We keep getting asked for a live centre for small metal lathes: the revolving point that sits in the tailstock and carries the free end of a long shaft. The buyers are repair and jobbing shops whose fixed centres burn as soon as they speed up. It's a middle-of-the-range product, good enough to keep for years but not a toolroom luxury. Plan on about 5,000 a year.

It goes into a Morse 2 quill to ISO 296: 17.780 mm diameter at the gauge plane, which sits level with the quill's face, 0.04995 mm per mm taper on diameter, and 64 mm from there to the shank's end. No tang, no drawbar. Winding the quill back ejects it with a flat-ended screw, 10 mm or more across. The work has 60° centre holes to DIN 332 form A or B, with pilots from 1 to 8 mm. The heaviest shaft is 150 kg, half of it on us, and the cut adds about 750 N sideways. People wind the tailstock up to 3,000 N. Heavy work turns at about 300 rpm, and I want 1,000 hours at that full load. Light work goes up to 4,000 rpm. The point should run true within 0.015 mm.

The tool has to get in beside it, so keep it within 45 mm across and 90 mm ahead of the quill's face, with at least 28 mm of bare turning point in front of anything that stands still. It lives in coolant and chips and nobody will ever oil it. I don't want end float that a fitter or a customer has to adjust, but a repairer should be able to open it, clean it and close it again.

The designer's answer:

Heights are measured from the shank's end, so the quill's face is at 64 mm and the tip at 143 mm.

**What the point has to carry**

Half of 150 kg is 736 N. With 750 N from the cut, the side load is about 1,500 N. A heavy shaft has a centre hole of about 4 mm pilot and 8.5 mm mouth, so it touches the cone about 5 mm behind the tip, at 138 mm. Thrust is 3,000 N. The life asked for is 1,000 h × 60 × 300 rpm = 18 million turns.

**1. Put the rear support inside the shank**

The front bearing's centre is at 98.5 mm and the rear one's at 52 mm, a span of 46.5 mm. The rear load is 1,500 × 39.5 / 46.5 = 1,270 N and the front load 2,770 N.

The alternative is to keep both in the head and leave the shank solid. Even with the head lengthened by the 11 mm that the 90 mm limit still allows, the span is only about 29.5 mm. The front load rises to 3,510 N, which more than halves that bearing's life. The price of my choice is a hollow neck.

**2. Use needle rollers on the spindle itself**

- **Front:** RNA4902, 20 x 28 x 13, with a static rating of 15 kN, 5.4 times its load. A slim 20 x 32 x 7 ball bearing is rated at about 2.3 kN, less than the load. A 20 x 42 x 12 one leaves 1.5 mm of wall in a 45 mm head, before any thread.
- **Rear:** HK0912, 9 x 13 x 12, rated 6.3 kN, 4.9 times its load. It leaves 1.95 mm of shank wall round it. The next cup, 10 x 14, would need a bore of about 14.5 mm through the neck and raise the stress there by about a fifth.

With no inner rings, the spindle keeps its full Ø20 at the front. It is 100Cr6, hardened through, because rollers run on it and the cone rubs as it enters the work.

**3. Seat the front bearing in the cap**

Seated in the body behind a 6.5 mm cap thread, its centre would drop to 88 mm and its load would rise to 1,500 × 86 / 36 = 3,580 N. In the cap it sits 10.5 mm nearer the work. The cap's Ø35 pilot lies round the bearing, so the load goes straight into the body and not through the M34 x 1 thread.

**4. Give thrust its own path**

Thrust runs from the spindle's shoulder through the inner ring of a thin 6803 ball bearing, a spacer, the 51103 thrust bearing and the chamber floor into the taper. The 51103 is rated 21 kN against 3,058 N, spring force included. The 6803 alone could not do it: its static rating is at most about half the thrust. Its outer ring has 0.5 mm free behind it and at least 1.1 mm round it in the cap, so it takes neither the work's thrust nor its side load.

**5. Let a spring take up the end float**

A nut or shims would remove float, but somebody would have to set each centre. Instead a wave spring, 1.5 mm high when free, sits in a 0.6 mm gap between the front bearing's ring and the 6803's outer ring. It pushes with 58 N and keeps the thrust bearing shut. The 6803 is there so that this still spring can push on a turning spindle. I estimate that tolerances vary the gap from 0.49 to 1.24 mm. At 64 N/mm the spring still gives about 17 N at the widest.

The cap tightens face to face on the body at 25 N m, about 25 / (0.15 × 0.034) = 4.9 kN, and none of that passes through a bearing.

**6. Make the hollow neck strong enough**

The neck is Ø17.5 with a Ø13.5 bore. Bending is 2,770 N × 34.2 mm / 340 mm³ = 279 MPa, and thrust adds 3,000 / 97 = 31 MPa. The body is 42CrMo4, hardened to 45 to 50 HRC, which yields above 1,000 MPa. An R4.5 blend joins neck to head and raises the peak by about a third, to some 410 MPa. The spindle's stem is Ø12.7, as thick as the bore allows with 0.4 mm of clearance a side. The spindle's worst place in fatigue is the Ø16.6 undercut: 1,270 N × 39.4 mm / 449 mm³ = 111 MPa, or about 260 MPa at the R0.5 corner. Hardened 100Cr6 endures 600 MPa or more.

**7. Keep coolant out at both ends**

A 20 x 26 x 4 seal with a dust lip runs on the front raceway. Ahead of it the cap's mouth leaves a gap of 0.39 mm, 1.2 mm long, against chips. An M6 set screw closes the rear. It is sunk 1.5 mm, so the ejector bears on the hardened end round it. The 2 ml of lithium grease stays in for life.

**How each piece is made**

At 5,000 a year, turning from bar in batches suits all four made pieces and needs no dies.

- **Body:** turned in two chuckings, hardened, blackened, then ground where it fits. The neck lies below the taper so that the wheel can run out.
- **Spindle:** turned in two chuckings, hardened and ground. It needs a centre hole in the tail and an undercut at the shoulder.
- **Cap, C45:** thread, pilot, bearing seat and seal pocket are turned in one chucking, so they share an axis. It is blackened and its fits are ground.
- **Spacer, 100Cr6:** parted from bar, hardened and ground parallel, since its 3.4 mm width sets the spring's gap.
- **Bought:** the four bearings, wave spring, seal and set screw.

**Putting it together**

1. Press the needle cup into the shank from the front and grease it. Lay the housing washer in the chamber.
2. Press the seal, then the front bearing, into the cap from behind.
3. Gauge both needle bearings and pick a spindle that leaves about 0.008 mm of play at the front.
4. Press the 6803 onto the spindle, add the spacer, and press on the shaft washer. Stick the thrust bearing's ball cage to it with grease.
5. Grease the spindle and slide it into the body.
6. Stick the wave spring in the cap with grease, pass the cap over the point and tighten it with threadlocker.
7. Fit the rear screw last, so that trapped air can escape, with threadlocker to seal its thread.
8. Run in, then finish-grind the cone in its own bearings.

**Check against the brief**

| Target | Verdict |
|---|---|
| Morse 2, no tang or drawbar | Met: Ø17.780 at 64 mm |
| Flat ejector, 10 mm or more | Met: it bears outside a Ø7 recess |
| Pilots 1 to 8 mm | Met: tip Ø0.2, point Ø19.5 over a 17 mm mouth |
| 150 kg shaft, 3,000 N thrust | Met: about 410 MPa at the neck's blend against 1,000, spindle 260 against 600, bearings at least 4.9 times static |
| 1,000 h at full load | To be tested: 52 million turns or more by catalogue with the bearings square, but I estimate 23 million at the front once the spindle tilts |
| 4,000 rpm | Heating to be tested; the seal lip runs at 4.2 m/s against about 8 for NBR, and the 51103, the slowest bearing, is good for about 6,000 rpm in grease |
| True within 0.015 mm | To be tested |
| 45 mm across | Met: 39.5 mm |
| 90 mm ahead of the quill | Met: 79 mm |
| 28 mm of bare point | Met: 32.3 mm |
| Coolant and chips, no oiling | To be tested |
| No float to adjust | Met: the spring sets itself, as its gap of 0.49 to 1.24 mm lies between 0.4 flat and 1.5 free |
| Can be opened and closed | To be tested: the cap unscrews and retightens to its face, but the threadlocker must let go with gentle heat |
| Middle price | Not costed: quotes for 5,000 a year are needed before release |

**Weak spots I accept**

- **Stiffness:** I estimate that the point moves 0.17 mm under 1,500 N. The spindle and the neck give most, and the taper fixes the neck's size.
- **Pull:** a pull above the spring's force draws the point out, 0.2 mm at nominal sizes and up to 0.84 mm, until the spring lies flat at 71 N. After that only the press fits on the journal hold it, an estimated 200 N at least.
- **Warm work:** nothing absorbs the shaft's growth, so the operator must ease the quill, and the instructions must say so.
- **New bearings:** the spindle is paired to its needle bearings, so replacing them means gauging again.

design.py (build123d, millimetres) builds the pieces and their assembly, and ends with product, the parts list, where each made piece names the folder of its shop programs. Its other words: bodies: what moves as one, the first standing still; joins: how the copies of a body hold; joints: a tree, each at 0 in the pose drawn; flexible: thin and springy; order: each copy with the way it comes from, and how far; show: about six seconds of the product at work; stands: false if it is held, hung or bolted down; mounted: what a wall, door or bench holds; part_of: the larger machine; yearly: how many are made in a year; spec: the ratings, loads, sizes and flows of such a product; fills: oil, gas, sand, potting or vacuum in a vessel, not drawn; tolerances: datums, sizes and fits that matter, by piece.

FILE: design.py
"""MT2 live lathe centre. The axis is z, with the shank's end at z = 0 and the point up."""
from math import cos, radians, sin, tan

from build123d import *


# Shank: Morse taper 2 to ISO 296, ground up to its gauge plane; no tang and no drawbar thread
GAUGE_D, GAUGE_Z, TAPER = 17.78, 64, 0.04995
SHANK_L = 69
END_D, END_L, END_CHAMFER = 14, 5, 0.8  # the relieved end, which takes the tailstock's ejector
COVE_Z, END_COVE = 4.2, 1
NECK_D, NECK_R = 17.5, 4.5
SMALL_D = GAUGE_D - TAPER * (GAUGE_Z - END_L)

# Head
HEAD_D, HEAD_L, HEAD_CHAMFER = 39.5, 32, 0.5
BEVEL_L, BEVEL_ANGLE, BEVEL_R = 3, 30, 2.5
GROOVES, GROOVE_PITCH, GROOVE_R, GROOVE_DEPTH, GROOVE_Z = 5, 3.2, 1.25, 0.35, 86.3
FRONT_Z = SHANK_L + HEAD_L
BEVEL_D = HEAD_D - 2 * BEVEL_L * tan(radians(BEVEL_ANGLE))

ROLLER_BORE, ROLLER_D, ROLLER_W, ROLLER_WALL, ROLLER_RIB = 20, 28, 13, 1.5, 1.5  # RNA4902, ISO 1206, C0 15 kN
NEEDLE_BORE, NEEDLE_D, NEEDLE_W, CUP_WALL, CUP_RIB = 9, 13, 12, 0.5, 0.8  # HK0912, ISO 3245, C0 6.3 kN
RIB_GAP, CAGE_FLOAT = 1.2, 0.1

# Thrust: a ball thrust bearing, kept shut by a wave spring that pushes on a thin ball bearing
THRUST_BORE, THRUST_D, THRUST_W = 17, 30, 9  # 51103, ISO 104, C0 21 kN
WASHER_W, WASHER_BORE, CAGE_D, CAGE_W = 2.6, 18, 29.5, 1.5
BALLS, BALL_D, BALL_CIRCLE = 13, 4.76, 23.5
BEARING_BORE, BEARING_D, BEARING_W = 17, 26, 5  # 6803, ISO 15; its outer ring is free all round and takes no side load
INNER_RING_D, OUTER_RING_BORE = 19.9, 20.1
SPRING_BORE, SPRING_D, SPRING_T, SPRING_WAVES = 22.5, 27.5, 0.4, 3
SPRING_FREE, SPRING_W, SPRING_BITE, PRELOAD = 1.5, 0.6, 0.1, 58  # it takes up the stack's tolerances; flat, it is the outward stop
SPACER_BORE, SPACER_D, SPACER_W = 17.2, 19.6, 3.4
FLANGE_D, FLANGE_W = 25, 2.9  # the spacer backs the shaft washer beyond its balls

# Shaft seal with a dust lip, DIN 3760 type AS
SEAL_D, SEAL_W, SEAL_WALL, LIP_Z, LIP_GRIP = 26, 4, 0.8, 1.4, 0.1

# Fits
TRACK_D, TAIL_D = ROLLER_BORE + 0.013, NEEDLE_BORE + 0.015  # fits m5 and n5: the raceways take up part of the allowance under the needles
RADIAL_PLAY = 0.008  # what is left cold at the front, with each spindle gauged and paired to its fitted bearings
JOURNAL_D = BEARING_BORE + 0.005  # upper part of k5: inner ring and shaft washer are pressed on, and keep the spindle in
ROLLER_SEAT_D = ROLLER_D - 0.012  # fit M6: the front bearing is pressed into the cap
CUP_SEAT_D = NEEDLE_D - 0.015  # N6: the needle cup is pressed into the shank
REGISTER_D = 35  # H6: it centres the cap and takes the front bearing's load
PILOT_D = REGISTER_D - 0.004  # h4
SEAL_CASE_D = SEAL_D + 0.2  # its rubber skin is pressed into the H8 pocket

# The stack, from the chamber's floor forward
BACK_WALL = 5
FLOOR_Z = SHANK_L + BACK_WALL
SPACER_Z = FLOOR_Z + THRUST_W
BEARING_Z = SPACER_Z + SPACER_W
SHOULDER_Z = BEARING_Z + BEARING_W
ROLLER_Z = SHOULDER_Z + SPRING_W
LEAD, EDGE = 0.5, 0.3
SEAL_Z = ROLLER_Z + ROLLER_W + LEAD

# Inside the body
CAP_THREAD, CAP_PITCH = 34, 1
CHAMBER_D, RELIEF_Z, THREAD_Z = 30.5, 84.5, 94
RELIEF_W, RELIEF_DEPTH, RUNOUT_W = 2, 0.2, 1
BORE_D, NEEDLE_Z, SEAT_LEAD = 13.5, 46, 1  # the needle cup goes in from the front, over a 15 degree lead-in, to a shoulder
TAIL_ROOM_D, TAIL_ROOM_L = 10, 3
PLUG_THREAD, PLUG_PITCH, PLUG_TAP_L, END_CENTRE_D = 6, 1, 10, 7
SEAT_Z = NEEDLE_Z + NEEDLE_W + LEAD
BORE_Z = SEAT_Z + SEAT_LEAD
PLUG_CORE = PLUG_THREAD - PLUG_PITCH

# Cap
NOSE_Z, CAP_D, NOSE_D, CAP_CROWN, NOSE_R = 110.7, 38, 34.2, 30, 1
SPIGOT_L, CAP_THREAD_L, CAP_NECK_D, THREAD_CHAMFER = 14, 6.5, 32.5, 0.7  # done up to 25 Nm against the body's face
MOUTH_D, CAP_BORE = 20.8, 28.4
SPANNER_D, SPANNER_DEPTH, SPANNER_SPAN = 2.5, 3, 30  # pin spanner holes
CAP_Z = FRONT_Z - SPIGOT_L
CAP_L = NOSE_Z - CAP_Z
PILOT_Z = CAP_THREAD_L + RELIEF_W
MOUTH_Z, RING_Z, LEDGE_Z = SEAL_Z + SEAL_W - CAP_Z, ROLLER_Z - CAP_Z, ROLLER_Z + ROLLER_W - CAP_Z

# Spindle: 60 degree point for centre holes to DIN 332
TIP_Z, TIP_D, POINT_D, POINT_ANGLE, FLARE_L = 143, 0.2, 19.5, 60, 0.7
STEM_D, STEP_R, RAMP_ANGLE, RAMP_R = 12.7, 1, 30, 4
UNDERCUT_D, UNDERCUT_W, UNDERCUT_RAMP, UNDERCUT_R = 16.6, 1.6, 0.7, 0.5
CENTRE_D, CENTRE_ANGLE, TAIL_OVER = 3, 60, 1.5  # centre hole in the tail, and how far the raceway passes the cup
TAIL_Z, STEM_Z, RAMP_Z = NEEDLE_Z - TAIL_OVER, NEEDLE_Z + NEEDLE_W + TAIL_OVER, FLOOR_Z + LEAD
JOURNAL_Z = RAMP_Z + (JOURNAL_D - STEM_D) / 2 / tan(radians(RAMP_ANGLE))
CONE_Z = TIP_Z - (POINT_D - TIP_D) / 2 / tan(radians(POINT_ANGLE / 2))

# Plug: a set screw, ISO 4026, sunk below the shank's end
PLUG_Z, PLUG_L, PLUG_CHAMFER, KEY_AF, KEY_DEPTH = 1.5, 6, 0.6, 3, 2.3

DRILL_POINT = 118
UP = (Align.CENTER, Align.CENTER, Align.MIN)


def corner(sketch, d, z):
    """The corner of a half section at diameter d and height z."""
    return sketch.vertices().sort_by_distance((d / 2, z, 0))[0]


def band(bore, d, z0, z1, mode=Mode.ADD):
    """The half section of a ring."""
    with Locations((bore / 2, z0)):
        Rectangle((d - bore) / 2, z1 - z0, align=Align.MIN, mode=mode)


def cone(d0, d1, z0, z1, mode=Mode.ADD):
    """The half section of a cone."""
    Polygon((0, z0), (d0 / 2, z0), (d1 / 2, z1), (0, z1), align=None, mode=mode)


def drilled(d, depth, point=DRILL_POINT):
    """A blind hole with the drill's point, from the origin along +z."""
    with BuildPart() as hole:
        with BuildSketch(Plane.XZ):
            Polygon((0, 0), (d / 2, 0), (d / 2, depth), (0, depth + d / 2 / tan(radians(point / 2))), align=None)
        revolve(axis=Axis.Z)
    return hole.part


def centre_hole(d):
    Cone(d / 2, 0, d / 2 / tan(radians(CENTRE_ANGLE / 2)), align=UP, mode=Mode.SUBTRACT)


def make_body():
    with BuildPart() as body:
        # Relieved end, taper, neck and head
        with BuildSketch(Plane.XZ) as outline:
            with BuildLine():
                Polyline((SMALL_D / 2, END_L), (GAUGE_D / 2, GAUGE_Z), (NECK_D / 2, GAUGE_Z + EDGE),
                         (NECK_D / 2, SHANK_L), (BEVEL_D / 2, SHANK_L), (HEAD_D / 2, SHANK_L + BEVEL_L),
                         (HEAD_D / 2, FRONT_Z), (0, FRONT_Z), (0, 0), (END_D / 2, 0), (END_D / 2, COVE_Z))
                RadiusArc((END_D / 2, COVE_Z), (SMALL_D / 2, END_L), END_COVE)
            make_face()
            fillet(corner(outline, NECK_D, SHANK_L), NECK_R)
            fillet(corner(outline, BEVEL_D, SHANK_L), BEVEL_R)
            chamfer(corner(outline, HEAD_D, FRONT_Z), HEAD_CHAMFER)
            chamfer(corner(outline, END_D, 0), END_CHAMFER)
            # Grip grooves
            with Locations((HEAD_D / 2 - GROOVE_DEPTH + GROOVE_R, GROOVE_Z)):
                with GridLocations(0, GROOVE_PITCH, 1, GROOVES):
                    Circle(GROOVE_R, mode=Mode.SUBTRACT)
        revolve(axis=Axis.Z)
        # Plug thread, needle seat, chamber, cap thread and register
        with BuildSketch(Plane.XZ):
            band(0, PLUG_THREAD, 0, PLUG_TAP_L)
            band(0, PLUG_CORE, PLUG_TAP_L, NEEDLE_Z)
            band(0, CUP_SEAT_D, NEEDLE_Z, SEAT_Z)
            cone(CUP_SEAT_D, BORE_D, SEAT_Z, BORE_Z)
            band(0, BORE_D, BORE_Z, FLOOR_Z)
            band(0, CHAMBER_D, FLOOR_Z, RELIEF_Z)
            band(0, CAP_THREAD + 2 * RELIEF_DEPTH, RELIEF_Z, RELIEF_Z + RELIEF_W)
            band(0, CAP_THREAD, RELIEF_Z + RELIEF_W, THREAD_Z)
            band(0, REGISTER_D + 2 * RELIEF_DEPTH, THREAD_Z, THREAD_Z + RUNOUT_W)
            band(0, REGISTER_D, THREAD_Z + RUNOUT_W, FRONT_Z - EDGE)
            cone(REGISTER_D, REGISTER_D + 2 * EDGE, FRONT_Z - EDGE, FRONT_Z)
        revolve(axis=Axis.Z, mode=Mode.SUBTRACT)
        with Locations(Plane.XY.offset(NEEDLE_Z).reverse()):
            add(drilled(TAIL_ROOM_D, TAIL_ROOM_L), mode=Mode.SUBTRACT)
        centre_hole(END_CENTRE_D)
    return body.part


def make_spindle():
    with BuildPart() as spindle:
        with BuildSketch(Plane.XZ) as outline:
            # Tail raceway, stem, journal, and the front raceway, which is also the seal's track
            band(0, TAIL_D, TAIL_Z, STEM_Z)
            band(0, STEM_D, STEM_Z, RAMP_Z)
            cone(STEM_D, JOURNAL_D, RAMP_Z, JOURNAL_Z)
            band(0, JOURNAL_D, JOURNAL_Z, SHOULDER_Z - UNDERCUT_W)
            cone(JOURNAL_D, UNDERCUT_D, SHOULDER_Z - UNDERCUT_W, SHOULDER_Z - UNDERCUT_W + UNDERCUT_RAMP)
            band(0, UNDERCUT_D, SHOULDER_Z - UNDERCUT_W + UNDERCUT_RAMP, SHOULDER_Z)
            band(0, TRACK_D, SHOULDER_Z, NOSE_Z)
            # The flare, which leads rollers and seal onto the track, and the point
            cone(TRACK_D, POINT_D, NOSE_Z, NOSE_Z + FLARE_L)
            band(0, POINT_D, NOSE_Z + FLARE_L, CONE_Z)
            cone(POINT_D, TIP_D, CONE_Z, TIP_Z)
            fillet(corner(outline, TAIL_D, STEM_Z), STEP_R)
            fillet(corner(outline, STEM_D, RAMP_Z), RAMP_R)
            fillet(corner(outline, UNDERCUT_D, SHOULDER_Z), UNDERCUT_R)
            chamfer([corner(outline, TAIL_D, TAIL_Z), corner(outline, STEM_D, STEM_Z)], LEAD)
            chamfer(corner(outline, TRACK_D, SHOULDER_Z), EDGE)
        revolve(axis=Axis.Z)
        with Locations((0, 0, TAIL_Z)):
            centre_hole(CENTRE_D)
    return spindle.part


def make_cap():
    with BuildPart() as cap:
        with BuildSketch(Plane.XZ) as outline:
            with BuildLine():
                Polyline((NOSE_D / 2, CAP_L), (0, CAP_L), (0, SPIGOT_L), (CAP_D / 2, SPIGOT_L))
                RadiusArc((NOSE_D / 2, CAP_L), (CAP_D / 2, SPIGOT_L), CAP_CROWN)
            make_face()
            fillet(corner(outline, NOSE_D, CAP_L), NOSE_R)
            # Thread and pilot, each with its relief
            band(0, CAP_THREAD, 0, CAP_THREAD_L)
            band(0, CAP_NECK_D, CAP_THREAD_L, PILOT_Z)
            band(0, PILOT_D, PILOT_Z, SPIGOT_L - RUNOUT_W)
            band(0, REGISTER_D - 2 * RELIEF_DEPTH, SPIGOT_L - RUNOUT_W, SPIGOT_L)
            chamfer(corner(outline, CAP_THREAD, 0), THREAD_CHAMFER)
            chamfer(corner(outline, PILOT_D, PILOT_Z), EDGE)
        revolve(axis=Axis.Z)
        # Spring room, bearing seat and seal pocket, with their lead-ins
        with BuildSketch(Plane.XZ):
            band(0, CAP_BORE, 0, RING_Z - SEAT_LEAD)
            cone(CAP_BORE, ROLLER_SEAT_D, RING_Z - SEAT_LEAD, RING_Z)
            band(0, ROLLER_SEAT_D, RING_Z, LEDGE_Z - RUNOUT_W)
            band(0, CAP_BORE, LEDGE_Z - RUNOUT_W, LEDGE_Z)
            cone(SEAL_D + 2 * RELIEF_DEPTH, SEAL_D, LEDGE_Z, LEDGE_Z + LEAD)
            band(0, SEAL_D, LEDGE_Z + LEAD, MOUTH_Z)
            band(0, MOUTH_D, MOUTH_Z, CAP_L)
        revolve(axis=Axis.Z, mode=Mode.SUBTRACT)
        with Locations(Plane.XY.offset(CAP_L).reverse()):
            with PolarLocations(SPANNER_SPAN / 2, 2):
                add(drilled(SPANNER_D, SPANNER_DEPTH), mode=Mode.SUBTRACT)
    return cap.part


def make_ring(bore, d, width):
    with BuildPart() as ring:
        with BuildSketch():
            Circle(d / 2)
            Circle(bore / 2, mode=Mode.SUBTRACT)
        extrude(amount=width)
    return ring.part


def make_spacer():
    with BuildPart() as spacer:
        with BuildSketch(Plane.XZ):
            band(SPACER_BORE, FLANGE_D, 0, FLANGE_W)
            band(SPACER_BORE, SPACER_D, FLANGE_W, SPACER_W)
        revolve(axis=Axis.Z)
    return spacer.part


def make_plug():
    with BuildPart() as plug:
        with BuildSketch(Plane.XZ) as outline:
            band(0, PLUG_THREAD, -PLUG_L, 0)
            chamfer(corner(outline, PLUG_THREAD, -PLUG_L), PLUG_CHAMFER)
        revolve(axis=Axis.Z)
        with BuildSketch():
            RegularPolygon(KEY_AF / 2, 6, major_radius=False)
        extrude(amount=-KEY_DEPTH, mode=Mode.SUBTRACT)
    return plug.part


def make_seal():
    """Cased seal: its open side and main lip toward the grease, its dust lip toward the work."""
    with BuildPart() as seal:
        with BuildSketch(Plane.XZ):
            heel, lip, web = (TRACK_D + SEAL_WALL) / 2, TRACK_D / 2 - LIP_GRIP, SEAL_W - SEAL_WALL
            band(SEAL_D - 2 * SEAL_WALL, SEAL_CASE_D, 0, web)
            band(2 * heel, SEAL_CASE_D, web, SEAL_W)
            Polygon((heel, web), (lip, LIP_Z), (heel, LIP_Z / 2), (heel + SEAL_WALL, LIP_Z / 2), (heel + SEAL_WALL, web), align=None)
            Polygon((heel, web), (heel, SEAL_W), (lip, SEAL_W), align=None)
        revolve(axis=Axis.Z)
    return seal.part


def make_wave_spring():
    """As fitted, with its crests a little into the two rings that it presses."""
    rise = (SPRING_W - SPRING_T) / 2
    rims = [Edge.make_spline([Vector(d / 2 * cos(a), d / 2 * sin(a), rise + (rise + SPRING_BITE) * cos(SPRING_WAVES * a))
                              for a in map(radians, range(0, 360, 10))], periodic=True) for d in (SPRING_BORE, SPRING_D)]
    with BuildPart() as spring:
        add(Solid.extrude(Face.make_surface_from_curves(*rims), (0, 0, SPRING_T)))
    return spring.part


def make_inner_ring():
    return make_ring(BEARING_BORE, INNER_RING_D, BEARING_W)


def make_outer_ring():
    return make_ring(OUTER_RING_BORE, BEARING_D, BEARING_W)


def make_housing_washer():
    with BuildPart() as washer:
        add(make_ring(WASHER_BORE, THRUST_D, WASHER_W))
        with Locations((0, 0, THRUST_W / 2)):
            Torus(BALL_CIRCLE / 2, BALL_D / 2, mode=Mode.SUBTRACT)
    return washer.part


def make_shaft_washer():
    """The thrust bearing's turning half: shaft washer, balls and cage."""
    with BuildPart() as washer:
        with Locations((0, 0, THRUST_W - WASHER_W)):
            add(make_ring(THRUST_BORE, THRUST_D, WASHER_W))
        with Locations((0, 0, (THRUST_W - CAGE_W) / 2)):
            add(make_ring(WASHER_BORE, CAGE_D, CAGE_W))
        with Locations((0, 0, THRUST_W / 2)):
            with PolarLocations(BALL_CIRCLE / 2, BALLS):
                Sphere(BALL_D / 2)
    return washer.part


def make_race(bore, d, width, wall, rib):
    """A needle bearing's outer ring or cup, with a rib at each end."""
    with BuildPart() as race:
        with BuildSketch(Plane.XZ):
            band(bore + 2 * RIB_GAP, d, 0, width)
            band(0, d - 2 * wall, rib, width - rib, Mode.SUBTRACT)
        revolve(axis=Axis.Z)
    return race.part


def make_rollers(raceway, d, width, wall, rib):
    with BuildPart() as rollers:
        with BuildSketch(Plane.XZ):
            band(raceway, d - 2 * wall - RADIAL_PLAY, rib + CAGE_FLOAT, width - rib - CAGE_FLOAT)
        revolve(axis=Axis.Z)
    return rollers.part


def make_front_ring():
    return make_race(ROLLER_BORE, ROLLER_D, ROLLER_W, ROLLER_WALL, ROLLER_RIB)


def make_front_rollers():
    return make_rollers(TRACK_D, ROLLER_D, ROLLER_W, ROLLER_WALL, ROLLER_RIB)


def make_needle_cup():
    return make_race(NEEDLE_BORE, NEEDLE_D, NEEDLE_W, CUP_WALL, CUP_RIB)


def make_needle_rollers():
    return make_rollers(TAIL_D, NEEDLE_D, NEEDLE_W, CUP_WALL, CUP_RIB)


if __name__ == "__main__":
    assembly = Compound(children=[
        Location((0, 0, 0)) * make_body(),  # Body-1
        Location((0, 0, 0)) * make_spindle(),  # Spindle-1
        Location((0, 0, CAP_Z)) * make_cap(),  # Cap-1
        Location((0, 0, SPACER_Z)) * make_spacer(),  # Spacer-1
        Location((0, 0, PLUG_Z), (180, 0, 0)) * make_plug(),  # Plug-1
        Location((0, 0, SEAL_Z)) * make_seal(),  # Seal-1
        Location((0, 0, ROLLER_Z)) * make_front_ring(),  # Front bearing ring-1
        Location((0, 0, ROLLER_Z)) * make_front_rollers(),  # Front bearing rollers-1
        Location((0, 0, SHOULDER_Z)) * make_wave_spring(),  # Wave spring-1
        Location((0, 0, BEARING_Z)) * make_inner_ring(),  # Bearing inner ring-1
        Location((0, 0, BEARING_Z)) * make_outer_ring(),  # Bearing outer ring-1
        Location((0, 0, FLOOR_Z)) * make_shaft_washer(),  # Thrust shaft washer-1
        Location((0, 0, FLOOR_Z)) * make_housing_washer(),  # Thrust housing washer-1
        Location((0, 0, NEEDLE_Z)) * make_needle_cup(),  # Needle cup-1
        Location((0, 0, NEEDLE_Z)) * make_needle_rollers(),  # Needle rollers-1
    ])

FRONT = "needle roller bearing RNA4902, 20 x 28 x 13"
THRUST = "thrust ball bearing 51103, 17 x 30 x 9"
NEEDLE = "drawn cup needle bearing HK0912, 9 x 13 x 12"
SPRING = f"wave spring washer {SPRING_BORE} x {SPRING_D} x {SPRING_T}, free height {SPRING_FREE}, {PRELOAD} N at {SPRING_W}"
product = {
    "name": "MT2 live lathe centre",
    "yearly": 5000,
    "part_of": "metal lathe",
    "stands": False,
    "mounted": ["Body-1"],
    "pieces": {
        # The body's grooves, chamfers, neck and end stay black from the oxide, its ground faces are bright
        "Body": {"folder": "body", "material": "alloy steel 42CrMo4", "finish": "steel", "threads": [
            {"male": False, "d": CAP_THREAD, "pitch": CAP_PITCH, "from": [0, 0, RELIEF_Z + RELIEF_W], "to": [0, 0, THREAD_Z]},
            {"male": False, "d": PLUG_THREAD, "pitch": PLUG_PITCH, "from": [0, 0, 0], "to": [0, 0, PLUG_TAP_L]}]},
        "Spindle": {"folder": "spindle", "material": "bearing steel 100Cr6", "finish": "polished steel"},  # bright from fine grinding alone
        "Cap": {"folder": "cap", "material": "steel C45", "finish": "blackened steel", "threads": [
            {"male": True, "d": CAP_THREAD, "pitch": CAP_PITCH, "from": [0, 0, 0], "to": [0, 0, CAP_THREAD_L]}]},
        "Spacer": {"folder": "spacer", "material": "bearing steel 100Cr6", "finish": "steel"},
        "Plug": {"bought": "ISO4026 M6x6", "finish": "blackened steel"},
        "Seal": {"bought": "radial shaft seal 20 x 26 x 4, NBR, with garter spring and dust lip", "material": "rubber NBR", "finish": "black rubber", "grams": 2},
        "Front bearing ring": {"bought": FRONT, "material": "bearing steel 100Cr6", "finish": "steel", "grams": 14},
        "Front bearing rollers": {"bought": FRONT, "material": "bearing steel 100Cr6", "finish": "steel", "grams": 8},
        "Wave spring": {"bought": SPRING, "material": "spring steel", "finish": "steel", "grams": 0.6, "flexible": True},
        "Bearing inner ring": {"bought": "BEARING 6803"},
        "Bearing outer ring": {"bought": "BEARING 6803"},
        "Thrust shaft washer": {"bought": THRUST, "material": "bearing steel 100Cr6", "finish": "steel", "grams": 16},
        "Thrust housing washer": {"bought": THRUST, "material": "bearing steel 100Cr6", "finish": "steel", "grams": 9},
        "Needle cup": {"bought": NEEDLE, "material": "case-hardening steel 16MnCr5", "finish": "steel", "grams": 2},
        "Needle rollers": {"bought": NEEDLE, "material": "bearing steel 100Cr6", "finish": "steel", "grams": 2.5},
    },
    "bodies": {
        "housing": ["Body-1", "Cap-1", "Plug-1", "Seal-1", "Front bearing ring-1", "Wave spring-1", "Bearing outer ring-1",
                    "Thrust housing washer-1", "Needle cup-1"],
        "spindle": ["Spindle-1", "Spacer-1", "Front bearing rollers-1", "Bearing inner ring-1", "Thrust shaft washer-1", "Needle rollers-1"],
    },
    "joins": [
        ["Bearing inner ring-1", "Spindle-1", "press"],
        ["Thrust shaft washer-1", "Spindle-1", "press"],
        ["Needle cup-1", "Body-1", "press"],
        ["Front bearing ring-1", "Cap-1", "press"],
        ["Seal-1", "Cap-1", "press"],
        ["Cap-1", "Body-1", "glue"],  # threadlocker on the tightened thread, against chatter
        ["Plug-1", "Body-1", "glue"],  # threadlocker, which also seals the thread
    ],
    "joints": [{"name": "spin", "type": "hinge", "on": "housing", "moves": "spindle", "at": [0, 0, ROLLER_Z], "axis": [0, 0, 1]}],
    # Limits of the fits, from the sizes as drawn, and of the faces that set the wave spring's room
    "tolerances": {
        "Spindle": {"datums": [[TRACK_D / 2, 0, SEAL_Z]], "features": [
            {"at": [TRACK_D / 2, 0, SEAL_Z], "size": [-0.005, 0.004]},
            {"at": [JOURNAL_D / 2, 0, BEARING_Z], "size": [-0.001, 0.004]},
            {"at": [TAIL_D / 2, 0, NEEDLE_Z + NEEDLE_W / 2], "size": [-0.005, 0.001]}]},
        "Cap": {"datums": [[PILOT_D / 2, 0, (PILOT_Z + SPIGOT_L) / 2], [(CAP_D + PILOT_D) / 4, 0, SPIGOT_L]], "features": [
            {"at": [PILOT_D / 2, 0, (PILOT_Z + SPIGOT_L) / 2], "size": [-0.003, 0.004]},
            {"at": [ROLLER_SEAT_D / 2, 0, RING_Z + ROLLER_W / 2], "size": [-0.005, 0.008]},
            {"at": [(ROLLER_D + SEAL_D) / 4, 0, LEDGE_Z], "place": 0.05}]},
        "Body": {"datums": [[REGISTER_D / 2, 0, (THREAD_Z + FRONT_Z) / 2], [(HEAD_D + REGISTER_D) / 4, 0, FRONT_Z]], "features": [
            {"at": [CUP_SEAT_D / 2, 0, NEEDLE_Z + NEEDLE_W / 2], "size": [-0.005, 0.006]},
            {"at": [BALL_CIRCLE / 2, 0, FLOOR_Z], "place": 0.02}]},
        "Spacer": {"datums": [[SPACER_D / 2, 0, 0]], "features": [{"at": [(SPACER_BORE + SPACER_D) / 4, 0, SPACER_W], "place": 0.02}]},
    },
    "fills": [{"in": "Body-1", "of": "lithium grease", "litres": 0.002}],
    "order": [
        {"put": ["Body-1"]},
        {"put": ["Needle cup-1", "Needle rollers-1"], "from": [0, 0, 1], "travel": 60},
        {"put": ["Thrust housing washer-1"], "from": [0, 0, 1], "travel": 30},
        {"group": "spindle", "steps": [
            {"put": ["Spindle-1"]},
            {"put": ["Bearing inner ring-1", "Bearing outer ring-1"], "from": [0, 0, -1], "travel": 50},
            {"put": ["Spacer-1"], "from": [0, 0, -1], "travel": 45},
            {"put": ["Thrust shaft washer-1"], "from": [0, 0, -1], "travel": 45}]},
        {"put": ["@spindle"], "from": [0, 0, 1], "travel": 60},
        {"group": "cap", "steps": [
            {"put": ["Cap-1"]},
            {"put": ["Seal-1"], "from": [0, 0, -1], "travel": 25},
            {"put": ["Front bearing ring-1", "Front bearing rollers-1"], "from": [0, 0, -1], "travel": 20},
            {"put": ["Wave spring-1"], "from": [0, 0, -1], "travel": 10}]},
        {"put": ["@cap"], "from": [0, 0, 1], "travel": 60},
        {"put": ["Plug-1"], "from": [0, 0, -1], "travel": 10},
    ],
    "show": [{"move": {"spin": 1440}, "seconds": 6, "steady": True}],
    "spec": {
        "size": [HEAD_D, HEAD_D, TIP_Z],
        "grams": 490,
        "mates": [["Body-1", "MT2 shank"]],
        # Tailstock thrust, and half of a 150 kg workpiece with the cutting force
        "loads": [{"on": "Spindle-1", "newtons": 3000, "way": [0, 0, -1], "at": [0, 0, TIP_Z - 5]},
                  {"on": "Spindle-1", "newtons": 1500, "way": [1, 0, 0], "at": [0, 0, TIP_Z - 5]}],
    },
}
